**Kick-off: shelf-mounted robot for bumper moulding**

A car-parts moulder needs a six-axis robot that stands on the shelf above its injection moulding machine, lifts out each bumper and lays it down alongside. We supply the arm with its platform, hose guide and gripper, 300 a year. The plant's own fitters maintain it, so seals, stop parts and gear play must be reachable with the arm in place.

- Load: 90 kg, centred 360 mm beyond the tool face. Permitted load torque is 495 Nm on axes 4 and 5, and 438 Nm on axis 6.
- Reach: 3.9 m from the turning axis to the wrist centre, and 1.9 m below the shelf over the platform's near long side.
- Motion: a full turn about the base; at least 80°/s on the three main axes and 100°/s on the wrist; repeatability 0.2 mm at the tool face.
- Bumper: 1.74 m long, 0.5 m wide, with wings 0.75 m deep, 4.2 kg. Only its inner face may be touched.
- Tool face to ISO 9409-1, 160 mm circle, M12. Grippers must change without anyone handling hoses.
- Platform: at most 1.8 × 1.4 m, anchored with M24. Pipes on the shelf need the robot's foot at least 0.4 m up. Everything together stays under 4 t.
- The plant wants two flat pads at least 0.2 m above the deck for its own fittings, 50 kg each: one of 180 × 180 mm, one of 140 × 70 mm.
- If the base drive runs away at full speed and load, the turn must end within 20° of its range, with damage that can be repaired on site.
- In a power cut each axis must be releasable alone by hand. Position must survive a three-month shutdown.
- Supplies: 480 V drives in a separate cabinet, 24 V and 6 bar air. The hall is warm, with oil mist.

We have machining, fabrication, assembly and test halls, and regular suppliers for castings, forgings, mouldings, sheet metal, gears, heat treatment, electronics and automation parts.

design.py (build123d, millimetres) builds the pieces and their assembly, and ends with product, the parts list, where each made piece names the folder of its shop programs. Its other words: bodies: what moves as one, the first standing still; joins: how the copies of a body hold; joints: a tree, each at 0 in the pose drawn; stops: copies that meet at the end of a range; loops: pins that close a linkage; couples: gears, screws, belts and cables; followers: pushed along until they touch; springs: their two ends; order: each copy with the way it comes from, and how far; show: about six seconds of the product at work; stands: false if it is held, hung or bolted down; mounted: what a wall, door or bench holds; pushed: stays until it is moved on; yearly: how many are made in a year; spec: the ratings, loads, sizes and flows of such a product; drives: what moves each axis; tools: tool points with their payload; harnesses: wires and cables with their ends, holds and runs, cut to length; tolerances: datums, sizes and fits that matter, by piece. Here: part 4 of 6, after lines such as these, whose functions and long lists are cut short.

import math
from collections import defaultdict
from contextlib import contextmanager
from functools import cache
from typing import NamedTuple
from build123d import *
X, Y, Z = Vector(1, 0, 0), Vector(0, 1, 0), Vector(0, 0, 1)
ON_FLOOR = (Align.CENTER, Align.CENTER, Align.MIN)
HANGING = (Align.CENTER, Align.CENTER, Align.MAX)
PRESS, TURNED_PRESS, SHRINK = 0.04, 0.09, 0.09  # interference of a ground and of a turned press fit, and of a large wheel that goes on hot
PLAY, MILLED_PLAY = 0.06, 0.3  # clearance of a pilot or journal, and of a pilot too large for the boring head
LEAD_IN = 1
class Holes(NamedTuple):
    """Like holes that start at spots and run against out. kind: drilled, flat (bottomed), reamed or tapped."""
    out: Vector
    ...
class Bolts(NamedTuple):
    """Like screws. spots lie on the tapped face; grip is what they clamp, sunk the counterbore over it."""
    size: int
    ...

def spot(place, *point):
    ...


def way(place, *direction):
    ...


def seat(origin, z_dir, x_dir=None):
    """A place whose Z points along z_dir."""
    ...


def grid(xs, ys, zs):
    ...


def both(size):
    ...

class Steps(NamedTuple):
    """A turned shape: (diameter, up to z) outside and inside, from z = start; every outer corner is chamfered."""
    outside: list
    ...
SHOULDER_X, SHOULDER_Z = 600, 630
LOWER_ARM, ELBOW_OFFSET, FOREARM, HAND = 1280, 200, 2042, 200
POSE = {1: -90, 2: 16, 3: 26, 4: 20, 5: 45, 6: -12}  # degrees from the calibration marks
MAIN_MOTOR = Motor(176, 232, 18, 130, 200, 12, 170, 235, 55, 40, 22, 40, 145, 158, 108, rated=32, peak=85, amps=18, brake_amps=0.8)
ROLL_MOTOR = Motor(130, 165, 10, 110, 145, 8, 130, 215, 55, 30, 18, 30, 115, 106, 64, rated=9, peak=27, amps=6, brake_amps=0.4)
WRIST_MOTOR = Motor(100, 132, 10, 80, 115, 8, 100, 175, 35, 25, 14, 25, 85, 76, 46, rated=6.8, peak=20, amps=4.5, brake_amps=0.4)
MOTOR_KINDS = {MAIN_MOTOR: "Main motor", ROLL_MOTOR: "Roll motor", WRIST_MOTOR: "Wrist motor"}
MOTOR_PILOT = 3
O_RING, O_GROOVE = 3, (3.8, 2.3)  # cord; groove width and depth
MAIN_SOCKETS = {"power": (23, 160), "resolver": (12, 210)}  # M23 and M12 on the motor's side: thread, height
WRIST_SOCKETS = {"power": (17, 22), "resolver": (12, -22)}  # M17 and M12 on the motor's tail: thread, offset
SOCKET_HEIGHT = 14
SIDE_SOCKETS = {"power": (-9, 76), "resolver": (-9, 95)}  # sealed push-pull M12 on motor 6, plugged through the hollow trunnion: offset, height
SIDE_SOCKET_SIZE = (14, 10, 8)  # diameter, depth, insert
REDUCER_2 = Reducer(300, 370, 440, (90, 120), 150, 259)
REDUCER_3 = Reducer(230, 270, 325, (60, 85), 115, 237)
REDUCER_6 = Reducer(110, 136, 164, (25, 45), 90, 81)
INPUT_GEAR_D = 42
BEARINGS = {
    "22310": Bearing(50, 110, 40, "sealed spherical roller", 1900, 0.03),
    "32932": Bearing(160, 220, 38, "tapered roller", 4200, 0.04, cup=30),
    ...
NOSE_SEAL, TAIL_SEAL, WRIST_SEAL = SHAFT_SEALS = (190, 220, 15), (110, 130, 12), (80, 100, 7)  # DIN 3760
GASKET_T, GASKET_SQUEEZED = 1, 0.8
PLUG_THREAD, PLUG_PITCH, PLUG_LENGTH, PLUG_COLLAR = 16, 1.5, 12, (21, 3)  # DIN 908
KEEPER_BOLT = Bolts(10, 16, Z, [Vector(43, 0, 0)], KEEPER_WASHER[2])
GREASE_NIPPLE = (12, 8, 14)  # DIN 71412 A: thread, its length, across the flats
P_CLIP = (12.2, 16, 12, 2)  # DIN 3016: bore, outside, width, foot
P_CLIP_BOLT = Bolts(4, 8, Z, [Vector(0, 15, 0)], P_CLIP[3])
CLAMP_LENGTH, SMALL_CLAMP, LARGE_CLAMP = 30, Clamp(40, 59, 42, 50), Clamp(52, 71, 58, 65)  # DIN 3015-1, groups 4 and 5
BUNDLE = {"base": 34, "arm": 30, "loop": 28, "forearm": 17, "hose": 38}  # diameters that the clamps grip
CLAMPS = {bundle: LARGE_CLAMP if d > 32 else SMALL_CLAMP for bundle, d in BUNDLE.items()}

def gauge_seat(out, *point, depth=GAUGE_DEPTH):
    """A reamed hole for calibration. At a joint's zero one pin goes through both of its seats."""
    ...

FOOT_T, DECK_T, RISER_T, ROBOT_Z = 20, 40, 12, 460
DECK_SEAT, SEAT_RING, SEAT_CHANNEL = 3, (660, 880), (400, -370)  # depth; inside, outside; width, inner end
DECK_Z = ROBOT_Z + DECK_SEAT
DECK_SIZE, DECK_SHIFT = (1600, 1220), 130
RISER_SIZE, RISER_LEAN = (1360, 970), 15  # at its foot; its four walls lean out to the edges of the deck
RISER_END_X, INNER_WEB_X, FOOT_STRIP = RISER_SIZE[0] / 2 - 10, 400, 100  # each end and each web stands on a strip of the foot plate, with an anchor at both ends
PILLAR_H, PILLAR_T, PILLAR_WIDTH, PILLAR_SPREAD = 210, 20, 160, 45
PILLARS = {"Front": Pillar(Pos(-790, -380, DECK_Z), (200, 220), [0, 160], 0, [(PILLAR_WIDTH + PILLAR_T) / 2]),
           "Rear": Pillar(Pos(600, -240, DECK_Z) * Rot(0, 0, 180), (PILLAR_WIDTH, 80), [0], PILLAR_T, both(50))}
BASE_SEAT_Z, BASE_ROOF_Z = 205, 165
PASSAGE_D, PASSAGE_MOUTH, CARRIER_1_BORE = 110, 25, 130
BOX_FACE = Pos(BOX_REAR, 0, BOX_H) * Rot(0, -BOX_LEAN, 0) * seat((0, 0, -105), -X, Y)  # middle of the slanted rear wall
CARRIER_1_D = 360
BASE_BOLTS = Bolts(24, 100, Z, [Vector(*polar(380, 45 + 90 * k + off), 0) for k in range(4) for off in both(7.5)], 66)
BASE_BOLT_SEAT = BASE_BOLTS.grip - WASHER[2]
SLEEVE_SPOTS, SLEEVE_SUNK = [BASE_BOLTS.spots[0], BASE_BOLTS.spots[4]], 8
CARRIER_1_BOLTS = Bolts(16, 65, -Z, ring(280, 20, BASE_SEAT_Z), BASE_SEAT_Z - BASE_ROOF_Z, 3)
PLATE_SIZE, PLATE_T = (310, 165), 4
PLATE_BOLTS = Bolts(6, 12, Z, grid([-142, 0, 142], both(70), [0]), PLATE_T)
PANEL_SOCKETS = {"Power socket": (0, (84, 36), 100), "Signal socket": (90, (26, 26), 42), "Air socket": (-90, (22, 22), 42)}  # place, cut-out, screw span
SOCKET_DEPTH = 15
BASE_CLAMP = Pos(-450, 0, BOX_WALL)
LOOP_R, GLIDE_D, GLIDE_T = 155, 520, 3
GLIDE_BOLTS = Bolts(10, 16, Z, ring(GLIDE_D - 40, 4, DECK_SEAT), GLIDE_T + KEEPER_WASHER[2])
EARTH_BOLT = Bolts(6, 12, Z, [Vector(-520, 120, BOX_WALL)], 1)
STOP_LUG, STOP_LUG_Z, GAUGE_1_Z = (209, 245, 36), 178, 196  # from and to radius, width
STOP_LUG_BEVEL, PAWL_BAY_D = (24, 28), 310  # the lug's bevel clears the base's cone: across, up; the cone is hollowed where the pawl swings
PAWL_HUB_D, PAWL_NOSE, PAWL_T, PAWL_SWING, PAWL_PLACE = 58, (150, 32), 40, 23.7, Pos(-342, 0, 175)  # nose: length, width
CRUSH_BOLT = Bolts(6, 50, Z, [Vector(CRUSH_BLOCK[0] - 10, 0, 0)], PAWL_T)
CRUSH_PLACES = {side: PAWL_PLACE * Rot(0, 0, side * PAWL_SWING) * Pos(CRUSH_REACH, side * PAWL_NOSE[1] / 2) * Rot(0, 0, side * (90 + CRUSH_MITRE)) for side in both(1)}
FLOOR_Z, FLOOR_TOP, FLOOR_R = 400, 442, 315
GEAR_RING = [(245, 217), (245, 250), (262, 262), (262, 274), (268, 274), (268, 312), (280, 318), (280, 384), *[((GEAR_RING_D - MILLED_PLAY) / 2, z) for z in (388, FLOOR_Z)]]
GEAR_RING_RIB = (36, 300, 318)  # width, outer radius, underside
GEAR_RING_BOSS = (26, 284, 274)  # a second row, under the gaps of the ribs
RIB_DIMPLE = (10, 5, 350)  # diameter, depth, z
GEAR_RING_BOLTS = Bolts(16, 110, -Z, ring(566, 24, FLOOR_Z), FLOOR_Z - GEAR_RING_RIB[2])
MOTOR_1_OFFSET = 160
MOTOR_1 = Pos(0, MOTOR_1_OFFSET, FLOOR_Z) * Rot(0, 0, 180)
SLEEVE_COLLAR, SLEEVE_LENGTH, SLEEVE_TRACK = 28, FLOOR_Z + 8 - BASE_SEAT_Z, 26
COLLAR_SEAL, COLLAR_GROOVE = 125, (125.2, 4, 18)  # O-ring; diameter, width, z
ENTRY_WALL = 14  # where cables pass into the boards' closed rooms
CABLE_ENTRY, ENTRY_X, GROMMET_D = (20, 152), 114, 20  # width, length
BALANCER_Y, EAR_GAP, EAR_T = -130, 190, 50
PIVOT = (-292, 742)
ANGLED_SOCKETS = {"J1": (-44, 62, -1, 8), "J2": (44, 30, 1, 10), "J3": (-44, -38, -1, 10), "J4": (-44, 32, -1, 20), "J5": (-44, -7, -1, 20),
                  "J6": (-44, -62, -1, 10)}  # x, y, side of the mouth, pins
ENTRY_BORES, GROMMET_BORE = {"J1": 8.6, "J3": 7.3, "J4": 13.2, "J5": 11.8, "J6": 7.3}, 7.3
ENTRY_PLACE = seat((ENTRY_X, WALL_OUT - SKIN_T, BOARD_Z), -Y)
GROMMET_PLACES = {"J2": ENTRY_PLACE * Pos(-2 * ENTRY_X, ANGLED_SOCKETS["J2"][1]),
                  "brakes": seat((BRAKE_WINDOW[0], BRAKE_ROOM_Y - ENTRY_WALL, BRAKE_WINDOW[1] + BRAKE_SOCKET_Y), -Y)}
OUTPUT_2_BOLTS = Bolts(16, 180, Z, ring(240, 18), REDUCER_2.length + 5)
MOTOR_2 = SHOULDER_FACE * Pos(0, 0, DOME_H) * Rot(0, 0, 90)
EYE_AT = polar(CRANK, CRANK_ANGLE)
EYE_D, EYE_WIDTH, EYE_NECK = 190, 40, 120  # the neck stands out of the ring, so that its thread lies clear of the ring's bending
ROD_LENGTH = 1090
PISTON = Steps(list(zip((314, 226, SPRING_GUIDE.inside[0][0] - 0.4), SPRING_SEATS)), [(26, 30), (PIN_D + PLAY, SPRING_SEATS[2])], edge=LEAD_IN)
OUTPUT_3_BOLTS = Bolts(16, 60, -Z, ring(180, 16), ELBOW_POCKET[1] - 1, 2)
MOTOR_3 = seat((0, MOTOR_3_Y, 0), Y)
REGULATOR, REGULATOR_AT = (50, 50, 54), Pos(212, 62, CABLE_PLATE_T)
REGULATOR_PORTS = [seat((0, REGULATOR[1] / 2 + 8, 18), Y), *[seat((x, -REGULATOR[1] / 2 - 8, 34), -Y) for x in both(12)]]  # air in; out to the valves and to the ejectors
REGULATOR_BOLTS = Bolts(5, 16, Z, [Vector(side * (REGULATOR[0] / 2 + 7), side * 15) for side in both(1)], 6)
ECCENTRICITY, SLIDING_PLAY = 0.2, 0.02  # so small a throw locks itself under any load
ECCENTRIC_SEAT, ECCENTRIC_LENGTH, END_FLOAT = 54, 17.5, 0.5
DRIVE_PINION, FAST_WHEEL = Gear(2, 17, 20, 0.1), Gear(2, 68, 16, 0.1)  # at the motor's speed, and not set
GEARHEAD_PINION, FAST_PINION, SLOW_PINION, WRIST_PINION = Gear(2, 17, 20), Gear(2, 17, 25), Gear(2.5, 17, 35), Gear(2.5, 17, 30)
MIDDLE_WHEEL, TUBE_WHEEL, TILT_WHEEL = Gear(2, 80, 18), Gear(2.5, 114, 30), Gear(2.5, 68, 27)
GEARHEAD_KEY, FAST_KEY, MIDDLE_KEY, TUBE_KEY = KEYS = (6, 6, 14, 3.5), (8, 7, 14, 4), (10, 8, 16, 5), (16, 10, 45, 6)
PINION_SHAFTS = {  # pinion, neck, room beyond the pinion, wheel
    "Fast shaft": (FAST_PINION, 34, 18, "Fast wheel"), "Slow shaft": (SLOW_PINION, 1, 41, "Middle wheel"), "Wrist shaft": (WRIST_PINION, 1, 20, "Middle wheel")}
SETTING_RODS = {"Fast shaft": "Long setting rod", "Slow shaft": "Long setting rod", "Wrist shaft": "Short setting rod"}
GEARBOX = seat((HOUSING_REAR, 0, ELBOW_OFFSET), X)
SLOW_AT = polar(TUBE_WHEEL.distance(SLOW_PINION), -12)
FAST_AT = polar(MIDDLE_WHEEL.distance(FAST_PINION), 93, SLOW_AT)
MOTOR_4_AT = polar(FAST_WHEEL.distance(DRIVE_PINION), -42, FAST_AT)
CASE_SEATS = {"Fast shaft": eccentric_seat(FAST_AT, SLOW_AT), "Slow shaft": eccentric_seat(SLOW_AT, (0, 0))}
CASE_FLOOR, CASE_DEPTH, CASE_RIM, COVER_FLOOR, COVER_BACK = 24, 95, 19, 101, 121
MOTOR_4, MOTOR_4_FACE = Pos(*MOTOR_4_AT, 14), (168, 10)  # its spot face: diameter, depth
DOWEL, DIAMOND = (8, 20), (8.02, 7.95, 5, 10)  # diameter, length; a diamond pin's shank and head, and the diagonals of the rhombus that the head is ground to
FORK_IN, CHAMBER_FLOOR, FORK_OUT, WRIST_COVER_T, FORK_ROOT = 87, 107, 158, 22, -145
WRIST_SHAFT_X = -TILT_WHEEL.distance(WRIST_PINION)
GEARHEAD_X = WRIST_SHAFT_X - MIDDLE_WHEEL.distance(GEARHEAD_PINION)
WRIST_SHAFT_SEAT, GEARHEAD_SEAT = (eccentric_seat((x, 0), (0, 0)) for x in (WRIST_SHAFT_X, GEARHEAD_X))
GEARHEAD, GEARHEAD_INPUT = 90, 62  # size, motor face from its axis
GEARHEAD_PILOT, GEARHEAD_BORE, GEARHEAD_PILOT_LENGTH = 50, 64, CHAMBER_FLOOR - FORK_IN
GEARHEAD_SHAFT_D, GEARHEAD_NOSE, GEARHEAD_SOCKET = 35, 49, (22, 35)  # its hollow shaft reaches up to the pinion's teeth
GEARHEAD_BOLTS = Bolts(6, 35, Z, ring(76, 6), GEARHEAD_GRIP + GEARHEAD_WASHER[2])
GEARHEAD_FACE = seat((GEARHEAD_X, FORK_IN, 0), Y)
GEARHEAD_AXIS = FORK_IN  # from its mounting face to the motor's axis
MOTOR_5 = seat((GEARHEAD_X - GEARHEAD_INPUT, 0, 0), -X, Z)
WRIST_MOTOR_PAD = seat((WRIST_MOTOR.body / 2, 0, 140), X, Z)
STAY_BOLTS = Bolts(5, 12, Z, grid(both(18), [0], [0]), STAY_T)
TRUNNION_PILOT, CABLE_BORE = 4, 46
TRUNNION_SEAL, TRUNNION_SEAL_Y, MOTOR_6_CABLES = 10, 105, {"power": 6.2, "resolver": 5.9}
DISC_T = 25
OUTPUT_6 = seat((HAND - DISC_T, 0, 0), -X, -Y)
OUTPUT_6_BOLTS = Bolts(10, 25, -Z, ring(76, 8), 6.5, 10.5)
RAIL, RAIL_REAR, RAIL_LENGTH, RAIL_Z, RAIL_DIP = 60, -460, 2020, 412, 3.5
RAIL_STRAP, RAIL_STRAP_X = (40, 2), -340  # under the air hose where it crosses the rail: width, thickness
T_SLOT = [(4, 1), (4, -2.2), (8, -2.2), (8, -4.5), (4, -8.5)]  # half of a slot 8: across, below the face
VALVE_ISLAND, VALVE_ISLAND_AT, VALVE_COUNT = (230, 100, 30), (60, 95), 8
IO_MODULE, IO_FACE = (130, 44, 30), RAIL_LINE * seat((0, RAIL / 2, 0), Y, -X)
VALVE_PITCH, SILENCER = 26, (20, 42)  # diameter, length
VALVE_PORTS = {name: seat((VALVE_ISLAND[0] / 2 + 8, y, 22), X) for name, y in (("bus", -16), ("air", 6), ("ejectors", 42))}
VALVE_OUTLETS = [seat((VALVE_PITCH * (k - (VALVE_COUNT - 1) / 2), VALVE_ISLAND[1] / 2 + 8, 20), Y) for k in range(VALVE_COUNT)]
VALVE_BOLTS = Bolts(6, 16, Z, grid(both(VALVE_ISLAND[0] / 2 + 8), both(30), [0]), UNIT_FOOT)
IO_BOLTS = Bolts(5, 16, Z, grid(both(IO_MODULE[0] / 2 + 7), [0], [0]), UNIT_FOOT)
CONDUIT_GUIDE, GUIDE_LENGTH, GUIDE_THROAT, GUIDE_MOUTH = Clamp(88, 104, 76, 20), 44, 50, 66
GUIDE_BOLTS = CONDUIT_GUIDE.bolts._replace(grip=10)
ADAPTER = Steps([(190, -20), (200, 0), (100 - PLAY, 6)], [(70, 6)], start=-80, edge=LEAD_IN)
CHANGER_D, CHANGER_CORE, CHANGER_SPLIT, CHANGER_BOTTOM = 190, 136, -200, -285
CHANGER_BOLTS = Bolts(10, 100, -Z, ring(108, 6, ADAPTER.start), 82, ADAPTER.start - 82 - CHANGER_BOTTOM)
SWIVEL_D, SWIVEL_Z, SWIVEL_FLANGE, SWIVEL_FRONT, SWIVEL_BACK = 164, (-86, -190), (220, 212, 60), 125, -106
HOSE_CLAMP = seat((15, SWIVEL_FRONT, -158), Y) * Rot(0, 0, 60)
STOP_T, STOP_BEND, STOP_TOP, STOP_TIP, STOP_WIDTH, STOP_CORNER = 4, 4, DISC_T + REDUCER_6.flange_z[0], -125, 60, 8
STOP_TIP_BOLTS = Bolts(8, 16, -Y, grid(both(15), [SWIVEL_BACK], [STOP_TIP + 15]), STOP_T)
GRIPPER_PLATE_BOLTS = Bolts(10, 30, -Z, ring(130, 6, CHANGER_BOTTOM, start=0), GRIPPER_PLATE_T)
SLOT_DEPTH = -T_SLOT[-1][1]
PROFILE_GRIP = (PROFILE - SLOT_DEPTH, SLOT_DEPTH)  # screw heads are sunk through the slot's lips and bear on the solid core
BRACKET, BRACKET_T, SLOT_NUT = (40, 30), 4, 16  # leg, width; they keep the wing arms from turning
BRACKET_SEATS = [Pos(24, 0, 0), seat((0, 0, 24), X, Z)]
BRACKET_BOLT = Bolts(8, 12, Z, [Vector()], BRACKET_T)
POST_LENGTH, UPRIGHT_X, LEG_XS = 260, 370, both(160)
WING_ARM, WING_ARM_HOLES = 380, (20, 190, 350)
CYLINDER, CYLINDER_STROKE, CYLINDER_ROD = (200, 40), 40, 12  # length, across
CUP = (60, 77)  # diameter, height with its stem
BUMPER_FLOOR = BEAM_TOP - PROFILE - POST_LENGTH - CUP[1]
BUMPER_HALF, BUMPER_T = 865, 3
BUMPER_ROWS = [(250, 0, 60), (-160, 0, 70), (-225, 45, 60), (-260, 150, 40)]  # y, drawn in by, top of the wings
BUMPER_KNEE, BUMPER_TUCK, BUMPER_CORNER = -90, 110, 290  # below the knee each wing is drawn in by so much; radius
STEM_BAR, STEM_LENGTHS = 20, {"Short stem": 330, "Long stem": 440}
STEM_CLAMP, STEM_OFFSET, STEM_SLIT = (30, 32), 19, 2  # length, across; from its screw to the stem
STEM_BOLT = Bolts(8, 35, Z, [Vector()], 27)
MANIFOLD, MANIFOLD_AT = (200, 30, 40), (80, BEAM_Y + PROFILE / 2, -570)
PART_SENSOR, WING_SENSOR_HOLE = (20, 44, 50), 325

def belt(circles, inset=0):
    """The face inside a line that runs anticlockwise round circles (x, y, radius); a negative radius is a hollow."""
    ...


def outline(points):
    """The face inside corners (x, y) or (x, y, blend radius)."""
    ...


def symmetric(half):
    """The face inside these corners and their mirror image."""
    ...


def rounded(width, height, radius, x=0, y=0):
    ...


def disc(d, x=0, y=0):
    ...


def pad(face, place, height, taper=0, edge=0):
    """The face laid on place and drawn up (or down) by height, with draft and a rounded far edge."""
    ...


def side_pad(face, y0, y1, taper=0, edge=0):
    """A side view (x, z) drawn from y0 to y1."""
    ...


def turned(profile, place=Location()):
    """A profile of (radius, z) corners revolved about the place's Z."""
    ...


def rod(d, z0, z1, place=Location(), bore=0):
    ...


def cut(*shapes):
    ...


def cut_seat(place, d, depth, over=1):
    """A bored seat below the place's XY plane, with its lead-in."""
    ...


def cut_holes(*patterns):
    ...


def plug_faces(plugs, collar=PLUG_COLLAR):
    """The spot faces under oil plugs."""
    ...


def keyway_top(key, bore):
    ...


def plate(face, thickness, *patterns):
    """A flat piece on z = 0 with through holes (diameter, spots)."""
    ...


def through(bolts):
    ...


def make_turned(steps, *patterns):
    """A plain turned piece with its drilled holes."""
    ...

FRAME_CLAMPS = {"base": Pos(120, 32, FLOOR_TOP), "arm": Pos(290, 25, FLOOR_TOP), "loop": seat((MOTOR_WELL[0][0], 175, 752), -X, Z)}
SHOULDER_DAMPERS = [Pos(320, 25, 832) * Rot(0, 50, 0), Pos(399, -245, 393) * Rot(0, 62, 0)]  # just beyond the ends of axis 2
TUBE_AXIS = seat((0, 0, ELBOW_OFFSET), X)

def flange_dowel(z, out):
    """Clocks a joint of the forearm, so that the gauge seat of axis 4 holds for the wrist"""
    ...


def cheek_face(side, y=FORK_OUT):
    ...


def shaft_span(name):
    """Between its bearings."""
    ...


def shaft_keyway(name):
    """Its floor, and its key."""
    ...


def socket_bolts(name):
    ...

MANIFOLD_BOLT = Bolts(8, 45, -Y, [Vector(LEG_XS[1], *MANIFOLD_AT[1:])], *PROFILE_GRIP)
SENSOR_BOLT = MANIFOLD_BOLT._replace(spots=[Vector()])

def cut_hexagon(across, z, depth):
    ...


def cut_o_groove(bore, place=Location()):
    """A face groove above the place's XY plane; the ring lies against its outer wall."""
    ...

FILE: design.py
@cache
def make_bearing_ring(number, outer):
    bearing = BEARINGS[number]
    r0, r1, w = bearing.bore / 2, bearing.outside / 2, bearing.width
    gap, top = (0.03, bearing.cup or w) if outer else (0, w)
    low, high = r0 + 0.42 * (r1 - r0) + 10 * gap, r0 + 0.72 * (r1 - r0) + gap
    track = [(low, 0), (low, 0.25 * w - gap), (high, 0.25 * w - gap), (high, 0.7 * w + gap), (low, 0.7 * w + gap), (low, top)]
    r, e = (r1, -0.5) if outer else (r0, 0.5)
    with BuildPart() as part:
        add(turned([*track, (r + e, top), (r, top - 0.5), (r, 0.5), (r + e, 0)]))
    return part.part


def motor_room(motor):
    """Diameter, floor and roof of the room inside a motor."""
    return motor.stator_d, motor.flange + 4, motor.length - 10


def fluted(motor, side):
    """A square with a flute in each corner, for a screw of the motor."""
    with BuildSketch(mode=Mode.PRIVATE) as sketch:
        Rectangle(side, side)
        pitch = round(motor.circle_d / math.sqrt(2)) + 19
        with GridLocations(pitch, pitch, 2, 2):
            RectangleRounded(34, 34, 7, mode=Mode.SUBTRACT)
    return sketch.face()


def side_socket(which):
    return seat((WRIST_MOTOR.body / 2, *SIDE_SOCKETS[which]), X)


MOTOR_PADS = {MAIN_MOTOR: [], ROLL_MOTOR: [], WRIST_MOTOR: [STAY_BOLTS.tapped.at(WRIST_MOTOR_PAD)]}


@cache
def make_motor_housing(motor, side_sockets=False):
    room_d, floor, roof = motor_room(motor)
    with BuildPart() as part:
        with BuildSketch():
            Rectangle(motor.side, motor.side)
            Circle(motor.corner_d / 2, mode=Mode.INTERSECT)
        extrude(amount=motor.flange)
        with BuildSketch(Plane.XY.offset(motor.flange)) as body:
            if motor is MAIN_MOTOR:
                RegularPolygon(motor.body / 2, 8, major_radius=False, rotation=22.5)
                fillet(body.vertices(), motor.body / 8)
            else:
                add(fluted(motor, motor.body))
        extrude(amount=motor.length - motor.flange)
        Cylinder((motor.pilot_d - PLAY) / 2, MOTOR_PILOT, align=HANGING)
        cut(rod(room_d, floor, roof), rod(motor.shaft_d + PLAY, -MOTOR_PILOT, motor.length))
        cut_o_groove(motor.seal_d)
        if side_sockets:
            cut(*[rod(SIDE_SOCKET_SIZE[0], -SIDE_SOCKET_SIZE[1], 0, side_socket(which), SIDE_SOCKET_SIZE[2]) for which in SIDE_SOCKETS])
        cut_holes(motor.bolts.clear, *MOTOR_PADS[motor])
    return part.part


@cache
def make_motor_stator(motor):
    room_d, floor, _ = motor_room(motor)
    r, bore, end = room_d / 2, motor.stator_bore / 2, round(0.68 * motor.length)
    with BuildPart() as part:
        add(turned([(bore + 3, floor + 3), (r - 4, floor + 3), (r - 4, floor + 16), (r, floor + 16), (r, end - 13), (r - 4, end - 13), (r - 4, end),
                    (bore + 3, end), (bore, end - 13), (bore, floor + 16)]))
    return part.part


@cache
def make_motor_rotor(motor):
    _, floor, roof = motor_room(motor)
    shaft, collar = motor.shaft_d, motor.shaft_d + 8
    return make_turned(Steps([(shaft, floor + 0.05), (collar, floor + 16), (motor.stator_bore - 2, round(0.68 * motor.length) - 13), (collar, roof - 0.05),
                              (shaft, motor.length + 20)], start=-MOTOR_PILOT),
                       Holes(-Z, [Vector(0, 0, -MOTOR_PILOT)], motor.socket_d, motor.socket))


@cache
def make_motor_brake(motor):
    room_d, _, roof = motor_room(motor)
    start = round(0.72 * motor.length)
    return make_turned(Steps([(room_d - 14, start + 6), (room_d - 24, start + 12), (room_d - 4, roof)], [(motor.shaft_d + 9, roof)], start=start))


@cache
def make_resolver(motor):
    return make_turned(Steps([(motor.shaft_d + 40, motor.length + 4), (motor.shaft_d + 30, motor.length + 20)], [(motor.shaft_d + 1, motor.length + 20)], start=motor.length))


def motor_socket(motor, which):
    """The mouth of a motor's power or resolver socket."""
    if motor is MAIN_MOTOR:
        return seat((motor.body / 2 + SOCKET_HEIGHT, 0, MAIN_SOCKETS[which][1]), X)
    return Pos(0, WRIST_SOCKETS[which][1], motor.length + motor.cap + SOCKET_HEIGHT)


@cache
def make_motor_cap(motor, sockets=True):
    with BuildPart() as part:
        if motor is not MAIN_MOTOR and sockets:
            add(pad(fluted(motor, motor.body - 1), Pos(0, 0, motor.length), motor.cap, edge=2))
        else:
            add(pad(disc(motor.body - 4), Pos(0, 0, motor.length), motor.cap, 2, motor.cap / 5))
        cut(rod(motor.body - 18, motor.length, motor.length + motor.cap - 8))
        if motor is MAIN_MOTOR:  # terminal box
            with Locations((motor.body / 2, 0, 138)):
                Box(6, 44, 130, align=(Align.MIN, Align.CENTER, Align.MIN))
            with Locations((motor.body / 2, 0, motor.length + 2)):
                Box(8, 30, 30, align=(Align.MAX, Align.CENTER, Align.MIN))
        if sockets:
            add([rod(d, -SOCKET_HEIGHT, 0, motor_socket(motor, which)) for which, (d, _) in (MAIN_SOCKETS if motor is MAIN_MOTOR else WRIST_SOCKETS).items()])
    return part.part


@cache
def make_input_gear(motor, reach, d):
    """The sun gear that comes with a cycloidal unit; its shank is shrunk into the motor's shaft. Its teeth are left off"""
    return make_turned(Steps([(d, d * 0.7 - reach), (motor.socket_d + 5, -MOTOR_PILOT), (motor.socket_d + 0.03, motor.socket - MOTOR_PILOT - 1)], start=-reach))


def carrier_track(reducer, gap):
    """The collar by which the carrier runs in the case: the unit's angular contact pair."""
    r, high = reducer.carrier_d / 2 + gap, (reducer.carrier_d + reducer.body_d) / 4 + gap
    return [(r, 20 - gap), (high, 20 - gap), (high, reducer.flange_z[1] - 5 + gap), (r, reducer.flange_z[1] - 5 + gap)]


CARRIERS = {REDUCER_2: (OUTPUT_2_BOLTS.grip, INPUT_GEAR_D, OUTPUT_2_BOLTS.clear), REDUCER_3: (115, INPUT_GEAR_D, OUTPUT_3_BOLTS.tapped), REDUCER_6: (65, 20, OUTPUT_6_BOLTS.tapped)}
CASE_SEALS, CARRIER_SEAL = {REDUCER_2: 375, REDUCER_3: 274}, 274
MOTOR_6 = OUTPUT_6 * Pos(0, 0, REDUCER_6.length)
MOTOR_6_THREADS = WRIST_MOTOR.bolts.tapped.at(Pos(0, 0, REDUCER_6.length))


@cache
def make_reducer_carrier(reducer):
    top, gear_d, holes = CARRIERS[reducer]
    r, pocket = reducer.carrier_d / 2 - PLAY / 2, gear_d / 2 + 0.5
    with BuildPart() as part:
        add(turned([(0, 0), (r - LEAD_IN, 0), (r, LEAD_IN), *carrier_track(reducer, -PLAY / 2), (r, top), (pocket, top), (pocket, top - gear_d), (0, top - gear_d)]))
        cut_holes(holes)
        if reducer is REDUCER_2:  # its screws come through from the oil
            cut_o_groove(CARRIER_SEAL)
    return part.part


def case_seal(reducer):
    return seat((0, 0, reducer.flange_z[reducer is REDUCER_3]), Z if reducer is REDUCER_2 else -Z)


def make_reducer_case(reducer, bolts):
    r, body, flange, (z0, z1) = reducer.carrier_d / 2, reducer.body_d / 2 - PLAY / 2, reducer.flange_d / 2, reducer.flange_z
    with BuildPart() as part:
        add(turned([(r, 10), *carrier_track(reducer, 0), (r, reducer.length), (body - LEAD_IN, reducer.length), (body, reducer.length - LEAD_IN),
                    (body, z1), (flange, z1), (flange, z0), (body, z0), (body, 12), (body - 2, 10)]))
        cut_holes(bolts.clear)
        if reducer is REDUCER_6:  # it has its own motor flange
            add(rod(2 * r + 2, reducer.length - 20, reducer.length, bore=WRIST_MOTOR.pilot_d))
            cut_holes(MOTOR_6_THREADS)
        else:
            cut_o_groove(CASE_SEALS[reducer], case_seal(reducer))
    return part.part


def main_track(gap):
    r = CARRIER_1_D / 2 + gap
    return [(r, 250 - gap), (r + 40, 250 - gap), (r + 40, 315 + gap), (r, 315 + gap), (r, 335)]


MOTOR_1_THREADS = MAIN_MOTOR.bolts.tapped.at(MOTOR_1)
GEAR_RING_PLUGS = [Holes(side * X, [Vector(side * 278, 0, 350)], PLUG_THREAD, 15, "tapped", PLUG_PITCH) for side in both(1)]


@cache
def make_reducer_1_case():
    width, radius, underside = GEAR_RING_RIB
    with BuildPart() as part:
        add(turned([*GEAR_RING[::-1], (CARRIER_1_D / 2, GEAR_RING[0][1]), *main_track(0), (195, 335), (195, 374), (59, 374), (59, FLOOR_Z)]))
        cut_seat(Pos(0, 0, FLOOR_Z), *TAIL_SEAL[1:])
        rib = pad(rounded(34, width, 10, radius - 18), Pos(0, 0, underside), FLOOR_Z - underside - 6)
        boss_width, boss_r, boss_z = GEAR_RING_BOSS
        boss = pad(rounded(34, boss_width, 10, boss_r - 17), Pos(0, 0, boss_z), underside - boss_z)
        count, (d, depth, z) = len(GEAR_RING_BOLTS.spots), RIB_DIMPLE
        ribs, gaps = ([Rot(0, 0, 360 * (k + shift) / count) for k in range(count)] for shift in (0.5, 0))
        add([turn * rib for turn in ribs] + [turn * boss for turn in gaps])
        cut_holes(*[Holes(X, [Vector(radius, 0, z)], d, depth, "flat").at(turn) for turn in ribs])
        inner, outer, across = STOP_LUG
        (run, rise), root = STOP_LUG_BEVEL, GEAR_RING[0][1] + 5
        add(side_pad(outline([(inner + run, STOP_LUG_Z), (outer, STOP_LUG_Z), (outer, root), (inner, root), (inner, STOP_LUG_Z + rise)]), *both(across / 2)))
        cut_holes(GEAR_RING_BOLTS.clear, GEAR_RING_BOLTS._replace(sunk=40).sinks, MOTOR_1_THREADS, *map(plug_faces, GEAR_RING_PLUGS), *GEAR_RING_PLUGS,
                  gauge_seat(X, outer, 0, GAUGE_1_Z, depth=outer - inner))
        cut_seat(MOTOR_1, MAIN_MOTOR.pilot_d, 27)
    return part.part


@cache
def make_reducer_1_carrier():
    r, centre_gear = CARRIER_1_D / 2 - PLAY / 2, MOTOR_1_OFFSET - INPUT_GEAR_D / 2 - 0.5
    with BuildPart() as part:
        add(turned([(CARRIER_1_BORE / 2, BASE_SEAT_Z), (r - LEAD_IN, BASE_SEAT_Z), (r, BASE_SEAT_Z + LEAD_IN), *main_track(-PLAY / 2), (centre_gear, 335), (centre_gear, 371), (CARRIER_1_BORE / 2, 371)]))
        cut_seat(seat((0, 0, BASE_SEAT_Z), -Z), CARRIER_1_BORE, SLEEVE_COLLAR)
        cut_holes(CARRIER_1_BOLTS.tapped)
    return part.part


GEARHEAD_MOTOR = GEARHEAD_FACE.inverse() * MOTOR_5
GEARHEAD_THREADS = [GEARHEAD_BOLTS.tapped, WRIST_MOTOR.bolts.tapped.at(GEARHEAD_MOTOR)]


def gearhead_shaft(gap):
    """Its crown wheel, journal and nose."""
    r = GEARHEAD_SHAFT_D / 2 + gap
    return [(0, -GEARHEAD_AXIS - 12 - gap), (r, -GEARHEAD_AXIS - 12 - gap), (r, 11 - GEARHEAD_AXIS - gap), (38 + gap, 11 - GEARHEAD_AXIS - gap), (38 + gap, 26 - GEARHEAD_AXIS + gap),
            (r, 26 - GEARHEAD_AXIS + gap), (r, GEARHEAD_NOSE), (0, GEARHEAD_NOSE)]


@cache
def make_gearhead_case():
    with BuildPart() as part:
        add([rod(GEARHEAD - 2, -GEARHEAD_AXIS - 30, 0), rod(GEARHEAD_PILOT - PLAY / 2, 0, GEARHEAD_PILOT_LENGTH), rod(WRIST_MOTOR.pilot_d + 6, -GEARHEAD_INPUT, -1, GEARHEAD_MOTOR)])
        add(pad(rounded(WRIST_MOTOR.side, WRIST_MOTOR.side, 12), GEARHEAD_MOTOR, -16))
        cut(turned(gearhead_shaft(PLAY / 2)), rod(22, -42, 0, GEARHEAD_MOTOR))
        cut_seat(GEARHEAD_MOTOR, WRIST_MOTOR.pilot_d, MOTOR_PILOT + 1)
        cut_holes(*GEARHEAD_THREADS)
    return part.part


@cache
def make_gearhead_shaft():
    with BuildPart() as part:
        add(turned(gearhead_shaft(0)))
        d, depth = GEARHEAD_SOCKET
        with Locations((0, 0, GEARHEAD_NOSE)):
            Cylinder(d / 2, depth, align=HANGING, mode=Mode.SUBTRACT)
            Box(keyway_top(GEARHEAD_KEY, d), GEARHEAD_KEY[0], depth, align=(Align.MIN, Align.CENTER, Align.MAX), mode=Mode.SUBTRACT)
    return part.part


@cache
def make_plug(thread, collar):
    with BuildPart() as part:
        add(make_turned(Steps([(thread, 0), collar], start=-PLUG_LENGTH)))
        cut_hexagon(thread / 2, collar[1], 7)
    return part.part


@cache
def make_rail_strap():
    width, thickness = RAIL_STRAP
    with BuildPart() as part:
        with BuildSketch():
            RectangleRounded(RAIL + 2 * thickness, RAIL + 2 * thickness, 2 * thickness)
            RectangleRounded(RAIL, RAIL, thickness, mode=Mode.SUBTRACT)
        extrude(amount=width / 2, both=True)
    return part.part


@cache
def make_grease_nipple():
    thread, length, across = GREASE_NIPPLE
    with BuildPart() as part:
        with BuildSketch():
            RegularPolygon(across / 2, 6, major_radius=False)
        extrude(amount=4)
        add(turned([(0, -length), (thread / 2, -length), (thread / 2, 2), (2.4, 7), (3.25, 9), (2, 12), (0, 12)]))
    return part.part


@cache
def make_damper(d, height, stud, length):
    with BuildPart() as part:
        add(pad(disc(d), Location(), height, 8, d / 10))
        Cylinder(stud / 2, length, align=HANGING)
    return part.part


def make_clamp(bundle, threads=None):
    clamp = CLAMPS[bundle]
    with BuildPart() as part:  # its two halves are one solid
        extrude(rounded(CLAMP_LENGTH, clamp.width, 5), clamp.height)
        cut(rod(BUNDLE[bundle], *both(CLAMP_LENGTH), seat((0, 0, clamp.height / 2), X)))
        cut_holes(threads or clamp.bolts.clear)
    return part.part


@cache
def make_conduit_guide():
    """A ring on a foot; both its mouths are trumpets, over which the conduit bends."""
    r, half, axis = CONDUIT_GUIDE.height / 2, GUIDE_LENGTH / 2, seat((0, 0, CONDUIT_GUIDE.height / 2), X)
    with BuildPart() as part:  # its two halves are one solid
        extrude(rounded(GUIDE_LENGTH - 8, CONDUIT_GUIDE.width, 10), GUIDE_BOLTS.grip)
        add(pad(belt([(0, 0, r - 1), *[(x, 6 - r, 5) for x in both(20)]]), axis * Pos(0, 0, -half), GUIDE_LENGTH))
        with BuildSketch(Plane.XY.offset(r)):
            with BuildLine():
                ThreePointArc((-half, GUIDE_MOUTH / 2), (0, GUIDE_THROAT / 2), (half, GUIDE_MOUTH / 2))
                Polyline((half, GUIDE_MOUTH / 2), (half, 0), (-half, 0), (-half, GUIDE_MOUTH / 2))
            make_face()
        revolve(axis=Axis((0, 0, r), X), mode=Mode.SUBTRACT)
        cut_holes(GUIDE_BOLTS.clear)
    return part.part


@cache
def make_grommet():
    return make_turned(Steps([(46, 0), (40, 10), (50, 16)], [(BUNDLE["forearm"], 16)], start=-3))


@cache
def make_wall_grommet():
    return make_turned(Steps([(GROMMET_D, 0), (GROMMET_D + 6, 3)], [(GROMMET_BORE, 3)], start=-ENTRY_WALL))


@cache
def make_cable_entry():
    with BuildPart() as part:
        add([pad(rounded(*CABLE_ENTRY, 9), Location(), -ENTRY_WALL), pad(rounded(CABLE_ENTRY[0] + 6, CABLE_ENTRY[1] + 6, 12), Location(), 3)])
        cut(*[rod(d, -ENTRY_WALL, 3, Pos(0, ANGLED_SOCKETS[reference][1])) for reference, d in ENTRY_BORES.items()])
    return part.part


def seal_hole(which):
    """In line with a socket of motor 6."""
    p = spot(MOTOR_6 * side_socket(which))
    return p.X, p.Z


@cache
def make_trunnion_seal():
    return plate(disc(CABLE_BORE + 3), TRUNNION_SEAL, *[(d, [seal_hole(which)]) for which, d in MOTOR_6_CABLES.items()])


@cache
def make_p_clip():
    bore, outside, width, foot = P_CLIP
    eye, length = seat((0, 0, outside / 2), X), P_CLIP_BOLT.spots[0].Y + 8
    with BuildPart() as part:
        add([plate(rounded(width, length, 1, 0, length / 2 - 2), foot, through(P_CLIP_BOLT)), rod(outside - 0.2, *both(width / 2), eye)])
        cut(rod(bore, *both(width), eye))
    return part.part


@cache
def make_bracket():
    leg, width = BRACKET
    with BuildPart() as part:
        add(side_pad(outline([(0, 0), (leg, 0), (leg, BRACKET_T), (BRACKET_T, leg), (0, leg)]), *both(width / 2)))
        with Locations((BRACKET_T, 0, BRACKET_T)):
            Box(leg, width - 2 * BRACKET_T, leg, align=(Align.MIN, Align.CENTER, Align.MIN), mode=Mode.SUBTRACT)
        for place in BRACKET_SEATS:  # two tongues stand in each slot
            add([pad(rounded(5, 2 * T_SLOT[0][0] - 0.1, 1, x), place, -2) for x in both(12)])
            cut_holes(BRACKET_BOLT.clear.at(place))
    return part.part


@cache
def make_stem_clamp():
    length, across = STEM_CLAMP
    axis = seat((0, STEM_OFFSET, across / 2), X)
    with BuildPart() as part:
        extrude(rounded(length, STEM_OFFSET + 12, 5, 0, STEM_OFFSET / 2 - 5), STEM_BOLT.grip)
        add(rod(across - 1, *both(length / 2), axis))
        cut(rod(STEM_BAR, *both(length), axis), pad(rounded(2 * length, 2 * STEM_OFFSET, 1), Pos(0, 0, (across - STEM_SLIT) / 2), STEM_SLIT))
        cut_holes(STEM_BOLT.clear)
    return part.part


SLOT_NUT_THREAD = Holes(Z, [Vector(0, 0, T_SLOT[1][1])], BRACKET_BOLT.size, SLOT_DEPTH + T_SLOT[1][1] - 0.2)


@cache
def make_slot_nut():
    half = [(T_SLOT[2][0] - 0.2, T_SLOT[2][1]), *[(x - 0.2, y + 0.2) for x, y in T_SLOT[3:]]]
    with BuildPart() as part:
        add(pad(symmetric(half), seat((-SLOT_NUT / 2, 0, 0), X), SLOT_NUT))
        cut_holes(SLOT_NUT_THREAD)
    return part.part


@cache
def make_panel_socket(name):
    x, (width, height), span = PANEL_SOCKETS[name]
    with BuildPart() as part:
        add(pad(rounded(span + 12, 42, 4, x), Pos(0, 0, PLATE_T), 4))
        add(pad(rounded(width - 1, height - 1, 3, x), Pos(0, 0, -SOCKET_DEPTH), 42))
        cut(pad(rounded(width - 7, height - 7, 2, x), Pos(0, 0, 12), 15))
        cut_holes(socket_bolts(name).clear)
    return part.part


def make_unit(size, bolts, ports=()):
    """A boxed unit with a foot for its screws, and its sockets and fittings."""
    reach = [2 * max(abs(tuple(p)[k]) for p in bolts.spots) + 2.2 * bolts.size for k in (0, 1)]
    with BuildPart() as part:
        extrude(rounded(max(reach[0], size[0] - 8), max(reach[1], size[1] - 8), 3), bolts.grip)
        add([pad(rounded(*size[:2], 5), Location(), size[2], 0, 2), *[rod(12, -9, 0, port) for port in ports]])
        cut_holes(bolts.clear, bolts._replace(sunk=size[2]).sinks)
    return part.part


@cache
def make_valve_island():
    length, width, height = VALVE_ISLAND
    with BuildPart() as part:
        add(make_unit(VALVE_ISLAND, VALVE_BOLTS, [*VALVE_PORTS.values(), *VALVE_OUTLETS]))
        add([pad(disc(SILENCER[0]), seat((1 - length / 2, y, 18), -X), SILENCER[1], 3, 4) for y in both(11)])
        for outlet in VALVE_OUTLETS:  # each valve has its body, its solenoid and two throttle screws
            slice_at = Pos(outlet.position.X, 0, height - 1)
            add([pad(rounded(22, 58, 3, 0, 15), slice_at, 30, 0, 2), pad(rounded(20, 30, 8, 0, -30), slice_at, 42, 0, 5)])
            add([pad(disc(12, 0, y), slice_at, 42, 0, 2) for y in (2, 30)])
    return part.part


@cache
def make_regulator():
    width, _, height = REGULATOR
    with BuildPart() as part:
        add(make_unit(REGULATOR, REGULATOR_BOLTS, REGULATOR_PORTS))
        add(turned([(0, 0), (22, 0), (20, 22, 4), (12, 24), (12, 30), (18, 30), (17, 58, 4), (0, 58)], Pos(0, 0, height)))  # spring cap and knob
        add(turned([(0, 0), (6, 0), (6, 22), (20, 22), (20, 35, 2), (0, 35)], seat((width / 2 - 8, 0, height + 10), X)))  # gauge
    return part.part


@cache
def make_io_module():
    with BuildPart() as part:
        add(make_unit(IO_MODULE, IO_BOLTS))
        with Locations((0, 0, IO_MODULE[2])), GridLocations(30, 22, 4, 2):
            Cylinder(7, 10, align=ON_FLOOR)
    return part.part


SWIVEL_INLET, SWIVEL_SIGNALS = seat((-62, SWIVEL_FRONT + LARGE_CLAMP.height / 2, -113), X), seat((-88, 182, -113), Y)
CHANGER_OUTLET, CHANGER_VACUUM_SOCKET, CHANGER_PART_SOCKET = seat((0, 76, -242), Y), seat((-22, 74, -218), Y), Rot(0, 0, 40) * seat((0, 76, -218), Y)
CHANGER_PORTS = {(side, row, k): seat((side * 74, row * 22, -218 - 22 * k), side * X) for side in both(1) for row in both(1) for k in (0, 1)}
CHANGER_SOCKETS = {(side, row): seat((side * 76, 0, -219 + 10 * row), side * X) for side in both(1) for row in both(1)}  # of the cylinders' switches
CHANGER_WING_SOCKET = seat((-76, 0, -249), -X)


@cache
def make_changer(master):
    r, core = CHANGER_D / 2, CHANGER_CORE / 2
    with BuildPart() as part:
        if master:
            add([rod(CHANGER_CORE, CHANGER_SPLIT, ADAPTER.start), rod(80, CHANGER_SPLIT - 30, CHANGER_SPLIT)])
            add([rod(150, SWIVEL_Z[0] + 0.1, ADAPTER.start), rod(150, CHANGER_SPLIT, SWIVEL_Z[1] - 0.1)])
            cut_holes(CHANGER_BOLTS.clear)
        else:
            add(turned([(0, CHANGER_SPLIT - 31), (40.03, CHANGER_SPLIT - 31), (40.03, CHANGER_SPLIT), (core, CHANGER_SPLIT), (core, CHANGER_BOTTOM + 25),
                        (r, CHANGER_BOTTOM + 25), (r, CHANGER_BOTTOM), (0, CHANGER_BOTTOM)]))
            add([rod(12, -13, 0, port) for port in (CHANGER_OUTLET, *CHANGER_PORTS.values())])
            add([rod(8, -13, 0, socket) for socket in (CHANGER_VACUUM_SOCKET, CHANGER_PART_SOCKET, CHANGER_WING_SOCKET, *CHANGER_SOCKETS.values())])
            cut_holes(GRIPPER_PLATE_BOLTS.tapped)
        cut_holes(CHANGER_BOLTS.sinks)
    return part.part


SWIVEL_THREADS = [STOP_TIP_BOLTS.tapped, LARGE_CLAMP.bolts.tapped.at(HOSE_CLAMP)]

@cache
def make_changer_swivel():
    top, bottom = SWIVEL_Z
    with BuildPart() as part:
        add([rod(SWIVEL_D, bottom, top), pad(rounded(*SWIVEL_FLANGE), Pos(0, 0, top), -10)])
        add(pad(rounded(STOP_WIDTH, 50, 4, 0, SWIVEL_BACK + 25), Pos(0, 0, top), STOP_TIP - top))
        add(pad(rounded(130, 90, 8, -5, SWIVEL_FRONT - 45), Pos(0, 0, top), bottom - top))
        add(side_pad(rounded(40, 50, 5, -88, -113), 50, 174, edge=3))
        add([rod(BUNDLE["hose"] - 3, -9, 0, SWIVEL_INLET), rod(12, -9, 0, SWIVEL_SIGNALS)])
        cut(rod(CHANGER_CORE + 0.1, bottom, top))
        cut_holes(*SWIVEL_THREADS)
    return part.part


CYLINDER_BOLTS = Bolts(8, 40, -Y, grid([0], [-CYLINDER[1] / 2], [20, 180]), *PROFILE_GRIP)
BANJO = (14, 16)  # the swivel fittings on a cylinder: diameter, height
CYLINDER_PORTS = [seat((0, CYLINDER[1] / 2 + BANJO[1], z), Y) for z in (20, 180)]
CYLINDER_SWITCH = seat((0, CYLINDER[1] / 2 + 14, 140), Y)  # the socket of the switch that says the wing is out
PISTON_ROOM = (18, 110, 170)  # diameter, from, to


@cache
def make_cylinder_barrel():
    length, across = CYLINDER
    with BuildPart() as part:
        extrude(rounded(across, across, 7), length)
        add([rod(BANJO[0], -BANJO[1] - 1, 0, port) for port in CYLINDER_PORTS])
        add([pad(rounded(10, 36, 2), CYLINDER_SWITCH * Pos(0, 0, -15), 8), rod(8, -8, 0, CYLINDER_SWITCH)])
        cut(rod(CYLINDER_ROD + PLAY, 0, length), rod(*PISTON_ROOM))
        cut_holes(CYLINDER_BOLTS.tapped._replace(depth=10.5, kind="flat"))
    return part.part


WING_CYLINDER_X = UPRIGHT_X - WING_ARM_HOLES[0] + WING_ARM_HOLES[1] - 20
ROD_TIP = BUMPER_HALF - CUP[1] - WING_CYLINDER_X
CUP_THREAD = Holes(Z, [Vector(0, 0, ROD_TIP)], 8, 16, "tapped")


@cache
def make_cylinder_rod():
    d, start, end = PISTON_ROOM
    return make_turned(Steps([(CYLINDER_ROD, start + CYLINDER_STROKE), (d - PLAY, end), (CYLINDER_ROD, ROD_TIP)], start=-70), CUP_THREAD)


CUP_PORTS, CUP_BORE = [seat((side * 20, 0, 18), side * X) for side in (1, -1)], 4  # a tee; the last of a row has a plug
BLANKING_PLUG = Steps([(CUP_BORE + PRESS, 0), (8, 10)], start=-12, edge=0.3)


@cache
def make_suction_cup():
    r, height = CUP[0] / 2, CUP[1]
    with BuildPart() as part:
        add(turned([(0, -12), (4, -12), (4, 0), (11, 0), (11, 40), (r - 8, 44), (r - 2, 53), (r - 10, 62), (r, height), (r - 3, height), (r - 14, 62), (3, 48), (3, 16), (0, 16)]))
        add([rod(10, -12, 0, port) for port in CUP_PORTS])
        cut(rod(CUP_BORE, -40, 0, CUP_PORTS[0]))
    return part.part


MANIFOLD_PORTS = [seat((x, MANIFOLD[1] + 10, 0), Y) for x in (-60, -25, 10, 45, 80)]
MANIFOLD_WING_PORTS = [Pos(x, MANIFOLD[1] / 2, MANIFOLD[2] / 2 + 10) for x in (-50, 25, -25, 0)]
VACUUM_SWITCH = seat((-80, MANIFOLD[1] / 2, MANIFOLD[2] / 2 + 38), Z)  # its socket
MANIFOLD_THREAD = MANIFOLD_BOLT.tapped.at(Pos(*MANIFOLD_AT).inverse())


@cache
def make_manifold():
    with BuildPart() as part:
        Box(*MANIFOLD, align=(Align.CENTER, Align.MIN, Align.CENTER))
        add([rod(14, -11, 0, port) for port in MANIFOLD_PORTS + MANIFOLD_WING_PORTS])
        add([rod(16, -39, -8, VACUUM_SWITCH), rod(8, -9, 0, VACUUM_SWITCH)])
        cut_holes(MANIFOLD_THREAD)
    return part.part


PART_SOCKET = Pos(0, PART_SENSOR[1] - 14, PART_SENSOR[2] / 2 + 8)


@cache
def make_part_sensor():
    width, length, height = PART_SENSOR
    with BuildPart() as part:
        extrude(rounded(width, length, 2, 0, length / 2), height / 2, both=True)
        add([rod(8, -9, 0, PART_SOCKET), rod(16, -height - 10, -height, PART_SOCKET)])  # socket and lens
        cut_holes(SENSOR_BOLT.tapped)
    return part.part


@cache
def make_bumper():
    def section(y, inset, top):
        def half(grow):
            x, z = BUMPER_HALF - inset + grow, BUMPER_FLOOR + inset - grow
            return [(x, top), (x, BUMPER_KNEE, 400 + grow), (x - BUMPER_TUCK - grow / 6, z, BUMPER_CORNER - inset / 2 + grow)]
        inner, outer = half(0), half(BUMPER_T)
        mirrored = [(-p[0], *p[1:]) for p in outer[::-1] + inner]
        return seat((0, y, 0), -Y) * outline(outer + mirrored + inner[::-1])

    with BuildPart() as part:
        loft([section(*row) for row in BUMPER_ROWS], ruled=True)
    return part.part



FRAME = Pos(0, 0, ROBOT_Z) * Rot(0, 0, 180)
BASE = FRAME * Rot(0, 0, -POSE[1])
ARM = FRAME * Pos(SHOULDER_X, 0, SHOULDER_Z) * Rot(0, POSE[2], 0)
ELBOW = ARM * Pos(0, 0, LOWER_ARM) * Rot(0, POSE[3], 0)
TUBE = ELBOW * TUBE_AXIS * Rot(0, 0, POSE[4])
WRIST = ELBOW * Pos(FOREARM, 0, ELBOW_OFFSET) * Rot(POSE[4], 0, 0)
TILT = WRIST * Rot(0, POSE[5], 0)
DISC = TILT * Rot(POSE[6], 0, 0) * OUTPUT_6 * Rot(0, 0, 90)
GRIPPER = DISC * Pos(0, 0, -DISC_T)
SWIVEL = GRIPPER * Rot(0, 0, POSE[6])
PIVOT_POINT, EYE_POINT = spot(FRAME, PIVOT[0], BALANCER_Y, PIVOT[1]), spot(ARM, EYE_AT[0], BALANCER_Y, EYE_AT[1])
EYE_REACH = (EYE_POINT - PIVOT_POINT).length
BALANCER = seat(PIVOT_POINT, EYE_POINT - PIVOT_POINT, way(FRAME, Y).cross(EYE_POINT - PIVOT_POINT))
PISTON_AT = EYE_REACH - EYE_NECK - ROD_LENGTH - PISTON.inside[0][1]
GEARS = ELBOW * GEARBOX
GEAR_COVER = GEARS * Pos(0, 0, -GASKET_SQUEEZED)
WRIST_COVERS = {side: WRIST * cheek_face(side, FORK_OUT + GASKET_SQUEEZED) for side in both(1)}
CHAMBER = WRIST * cheek_face(1, CHAMBER_FLOOR)
FLIP = Rot(180, 0, 0)


def meshed(wheel, at, turn, pinion, pinion_at):
    """The turn of a pinion whose teeth stand in the gaps of a wheel."""
    line = math.degrees(math.atan2(pinion_at[1] - at[1], pinion_at[0] - at[0]))
    return line + 180 + 180 / pinion.teeth + (line - turn) * wheel.teeth / pinion.teeth


SLOW_TURN = meshed(TUBE_WHEEL, (0, 0), POSE[4], SLOW_PINION, SLOW_AT)
FAST_TURN = meshed(MIDDLE_WHEEL, SLOW_AT, SLOW_TURN, FAST_PINION, FAST_AT)
MOTOR_4_TURN = meshed(FAST_WHEEL, FAST_AT, FAST_TURN, DRIVE_PINION, MOTOR_4_AT)
WRIST_SHAFT_TURN = meshed(TILT_WHEEL, (0, 0), POSE[5], WRIST_PINION, (WRIST_SHAFT_X, 0))
GEARHEAD_TURN = meshed(MIDDLE_WHEEL, (WRIST_SHAFT_X, 0), WRIST_SHAFT_TURN, GEARHEAD_PINION, (GEARHEAD_X, 0))
SHAFT_PLACES = {"Slow shaft": GEARS * Pos(*SLOW_AT, -COVER_FLOOR) * Rot(0, 0, SLOW_TURN), "Fast shaft": GEARS * Pos(*FAST_AT, -COVER_FLOOR) * Rot(0, 0, FAST_TURN),
                "Wrist shaft": CHAMBER * Pos(WRIST_SHAFT_X, 0) * Rot(0, 0, WRIST_SHAFT_TURN)}
SHAFT_SEATS = {**{shaft: GEARS * place * Pos(0, 0, -CASE_FLOOR) * FLIP for shaft, place in CASE_SEATS.items()}, "Wrist shaft": CHAMBER * WRIST_SHAFT_SEAT}  # the inner ones, Z toward the cover
MOTORS = {1: (MAIN_MOTOR, "frame", FRAME * MOTOR_1), 2: (MAIN_MOTOR, "frame", FRAME * MOTOR_2), 3: (MAIN_MOTOR, "arm housing", ELBOW * MOTOR_3),
          4: (ROLL_MOTOR, "arm housing", GEARS * MOTOR_4), 5: (WRIST_MOTOR, "forearm", WRIST * MOTOR_5), 6: (WRIST_MOTOR, "tilt", TILT * MOTOR_6)}

# ================================================================ every copy, in the order of assembly
# Cap screws are 12.9. They, and the bolt and stud of the piston rod, go in with thread locker, which is not listed as a join

PLACES, BODIES, JOINS, ORDER = defaultdict(list), defaultdict(list, base=[]), [], []
BENCH = [ORDER]
SCREWS = set()


def copy(piece, body, place):
    PLACES[piece].append(place)
    BODIES[body].append(f"{piece}-{len(PLACES[piece])}")
    return BODIES[body][-1]


def step(copies, source, travel):
    BENCH[-1].append({"put": copies, "from": source, "travel": travel} if travel else {"put": copies})
    return copies


def put(piece, body, place, travel=0, source=Z, **joins):
    """One copy, which comes travel mm along its own source direction; joins: press="Frame-1"."""
    name, = step([copy(piece, body, place)], way(place, source * math.copysign(1, travel)), abs(travel))
    JOINS.extend([name, other, how] for how, others in joins.items() for other in ([others] if isinstance(others, str) else others))
    return name


def put_unit(place, travel, *parts, source=Z):
    """The parts (piece, body) of one bought unit."""
    return step([copy(piece, body, place) for piece, body in parts], way(place, source * math.copysign(1, travel)), abs(travel))


def screw(bolts, body, place, singly=False):
    """singly: they stand round a tube, and each comes from its own side."""
    SCREWS.add((bolts.size, bolts.length))
    copies = [copy(f"Screw M{bolts.size}x{bolts.length}", body, place * seat(p, bolts.out)) for p in bolts.raised(bolts.grip)]
    for batch in [[name] for name in copies] if singly else [copies]:
        step(batch, way(place, bolts.out), bolts.length + bolts.sunk + 2)
    return copies


@contextmanager
def group(name, *moves):
    """Pieces that are built aside, and come in by these moves (from their place outward)."""
    BENCH.append([])
    yield
    steps = BENCH.pop()
    BENCH[-1] += [{"group": name, "steps": steps}, {"put": ["@" + name], "path": moves}]


def put_bearing(number, place, travel, inner, outer):
    """inner, outer: the body and the copy that each ring is pressed to."""
    rings = put_unit(place, travel, (f"Bearing {number} inner", inner[0]), (f"Bearing {number} outer", outer[0]))
    JOINS.extend([name, other, "press"] for name, (_, other) in zip(rings, (inner, outer)))


def put_seal(bore, body, place):
    put(f"O-ring {bore}", body, place * Pos(0, 0, O_GROOVE[1] / 2), -200)


STAY_PLACE = WRIST * MOTOR_5 * WRIST_MOTOR_PAD


def put_motor(axis, gear, gear_place=Location(), travel=330):
    motor, body, place = MOTORS[axis]
    kind, rotor = MOTOR_KINDS[motor], f"rotor {axis}"
    shell = ("socket housing", "plain cap") if axis == 6 else ("housing", "cap")
    with group(f"motor {axis}", way(place, Z) * travel):
        parts = put_unit(place, 0, (f"{kind} rotor", rotor), *[(f"{kind} {part}", body) for part in (*shell, "stator", "brake", "resolver")])
        put_seal(motor.seal_d, body, place)
        put(gear, rotor, place * gear_place, -60, press=parts[0])
        if axis == 5:
            put("Cable stay", body, STAY_PLACE, 20)
            screw(STAY_BOLTS, body, STAY_PLACE)
    screw(motor.bolts, body, place)


def put_clamp(bundle, body, place):
    name = put(f"Clamp {BUNDLE[bundle]}", body, place, 50)
    screw(CLAMPS[bundle].bolts, body, place)
    return {"by": name, "at": spot(place, 0, 0, CLAMPS[bundle].height / 2), "along": way(place, X)}


def put_keeper(body, place):
    put("Keeper washer", body, place * Pos(KEEPER_BOLT.spots[0]), 20)
    screw(KEEPER_BOLT, body, place)


def put_shaft_seal(seal, body, place, travel, housing):
    put(f"Shaft seal {seal[0]}", body, place, travel, press=housing)


def put_plugs(plugs, body, place):
    for p in plugs.spots:
        put("Oil plug", body, place * seat(p, plugs.out), 25)


def put_eccentric(shaft, body, outer):
    """A cup with its bearing."""
    piece, mouth = ("Outer eccentric", SHAFT_SEATS[shaft] * Pos(0, 0, shaft_span(shaft))) if outer else ("Inner eccentric", SHAFT_SEATS[shaft] * FLIP)
    with group(f"{piece} of the {shaft}".lower(), way(SHAFT_SEATS[shaft], Z) * 80):
        cup = put(piece, body, mouth)
        put_bearing("NJ204", mouth * Pos(ECCENTRICITY, 0), -30, (shaft.lower(), f"{shaft}-1"), (body, cup))


def put_pinion_shaft(shaft, body):
    """The shaft with its key and its wheel, and the rod through it."""
    (pinion, neck, _, wheel), place, (floor, key) = PINION_SHAFTS[shaft], SHAFT_PLACES[shaft], shaft_keyway(shaft)
    with group(shaft.lower(), way(SHAFT_SEATS[shaft], Z) * 150):
        name = put(shaft, shaft.lower(), place)
        put(f"Key {key[0]}", shaft.lower(), place * floor, 30)
        put(wheel, shaft.lower(), place * Pos(0, 0, neck + pinion.width), 70, press=name)
    put(SETTING_RODS[shaft], body, SHAFT_SEATS[shaft] * Pos(0, 0, -ECCENTRIC_LENGTH), 130)


def put_sealing_nuts(stems, body, place):
    _, holes = stems
    for p in holes.spots:
        put("Sealing nut", body, place * seat(p, holes.out), 20)


def put_flange_pin(z, into):
    """The spigot centres a joint of the forearm, and a diamond pin, relieved toward it, clocks the joint."""
    put("Diamond pin", "forearm", TUBE * seat(flange_dowel(z - DOWEL[1] / 2, Z).spots[0], Z, Y), 20, press=into)


def put_dowel_pair(spots, body, place, out, into):
    """A round dowel locates a cover, and a diamond pin, relieved toward it, keeps the cover from turning."""
    first, second = spots
    for piece, p in (("Dowel", first), ("Diamond pin", second)):
        put(piece, body, place * seat(p - out * DOWEL[1] / 2, out, first - second), 20, press=into)


def put_clip(body, place):
    name = put("Cable clip", body, place, 60)
    screw(P_CLIP_BOLT, body, place)
    return {"by": name, "at": spot(place, 0, 0, P_CLIP[1] / 2), "along": way(place, X)}


def gripped(by, place):
    """Where a cable passes through a split seal, which grips it once the slack for plugging has been drawn back."""
    return {"by": by, "at": place.position, "along": way(place, Z), "after": "Button guard-1"}


HOLDS = {}

# platform: MAG fillet welds
PLATFORM = Pos(0, DECK_SHIFT)
put("Foot plate", "base", PLATFORM)
WEBS = [put("Riser web", "base", PLATFORM * seat((x - RISER_T / 2, 0, FOOT_T), X), 50, Y, weld="Foot plate-1") for x in both(INNER_WEB_X)]
LEANING = Pos(0, 0, FOOT_T) * Rot(90 - RISER_LEAN, 0, 0)
SIDES = [put("Riser side", "base", PLATFORM * Rot(0, 0, turn) * Pos(0, RISER_SIZE[1] / 2) * LEANING, 200, Y, weld=["Foot plate-1", *WEBS]) for turn in (0, 180)]
ENDS = [put("Riser end", "base", PLATFORM * Rot(0, 0, turn) * Pos(0, RISER_END_X) * LEANING, 450, Y, weld=["Foot plate-1", *SIDES]) for turn in both(90)]
put("Deck", "base", PLATFORM * Pos(0, 0, DECK_Z - DECK_T), 50, weld=[*SIDES, *ENDS, *WEBS])
for which, pillar in PILLARS.items():
    webs = [put("Pillar web", "base", pillar.place * seat((x, 0, 0), X), 300, Y, weld="Deck-1") for x in pillar.webs]
    sides = [put(f"{which} pillar side", "base", pillar.place * seat((pillar.sides_x, y + PILLAR_T / 2, 0), -Y), 300, Y, weld=["Deck-1", *webs]) for y in pillar.sides]
    put(f"{which} pillar cap", "base", pillar.place * Pos(0, 0, PILLAR_H) * Rot(0, 0, -90), 50, weld=[*webs, *sides])
for p in SLEEVE_SPOTS:
    put("Guide sleeve", "base", BASE * Pos(p.X, p.Y, -SLEEVE_SUNK), 30)
put("Glide disc", "base", BASE * Pos(0, 0, DECK_SEAT), 30)
for p in GLIDE_BOLTS.raised(GLIDE_T):
    put("Keeper washer", "base", BASE * Pos(p), 20)
screw(GLIDE_BOLTS, "base", BASE)

# axis 1: frame, reducer and base are bolted together on their side, then set on the platform
with group("turntable", Z * 400):
    put("Frame", "frame", FRAME)
    put_unit(FRAME, -100, ("Reducer 1 case", "frame"), ("Reducer 1 carrier", "base"))
    screw(GEAR_RING_BOLTS, "frame", FRAME)
    with group("cable sleeve", Z * -220):
        put("Cable sleeve", "base", BASE * Pos(0, 0, BASE_SEAT_Z), press="Reducer 1 carrier-1")
        put(f"O-ring {COLLAR_SEAL}", "base", BASE * Pos(0, 0, BASE_SEAT_Z + COLLAR_GROOVE[2] + COLLAR_GROOVE[1] / 2), 200)
    with group("base", Z * -100):
        put("Base", "base", BASE)
        put("Stop pawl", "stop pawl", BASE * PAWL_PLACE, 50)
        put("Pawl pin", "base", BASE * PAWL_PLACE, 80, press="Base-1")
        for side, place in CRUSH_PLACES.items():
            put("Crush block", "base", BASE * place * Pos(0, 0, PAWL_T / 2) * Rot(90 - 90 * side, 0, 0), 50 * side)
            screw(CRUSH_BOLT, "base", BASE * place)
    screw(CARRIER_1_BOLTS, "base", BASE)
for p in BASE_BOLTS.spots:
    put("Washer M24", "base", BASE * Pos(p + Z * BASE_BOLT_SEAT), 50)
    put("Bolt M24x100", "base", BASE * Pos(p + Z * BASE_BOLTS.grip), 140)
for plugs in GEAR_RING_PLUGS:
    put_plugs(plugs, "frame", FRAME)
ENTRY = put("Cable entry", "frame", FRAME * ENTRY_PLACE, 20, press="Frame-1")
for reference in ENTRY_BORES:
    HOLDS[f"seal {reference}"] = gripped(ENTRY, FRAME * ENTRY_PLACE * Pos(0, ANGLED_SOCKETS[reference][1], -4))
for name, place in GROMMET_PLACES.items():
    HOLDS[f"seal {name}"] = gripped(put("Wall grommet", "frame", FRAME * place, 20, press="Frame-1"), FRAME * place * Pos(0, 0, -4))
put_shaft_seal(TAIL_SEAL, "frame", FRAME * Pos(0, 0, FLOOR_Z - TAIL_SEAL[2]), 60, "Reducer 1 case-1")
put_motor(1, "Reducer 1 input gear", travel=460)
HOLDS["base"] = put_clamp("base", "base", BASE * BASE_CLAMP)
EARTH_SCREW, = screw(EARTH_BOLT, "base", BASE)
HOLDS["frame in"], HOLDS["frame out"], HOLDS["well"] = (put_clamp(bundle, "frame", FRAME * place) for bundle, place in FRAME_CLAMPS.items())
for place in SHOULDER_DAMPERS:
    put("Damper", "frame", FRAME * place, 30)
put("Connector plate", "base", BASE * BOX_FACE, 30)
screw(PLATE_BOLTS, "base", BASE * BOX_FACE)
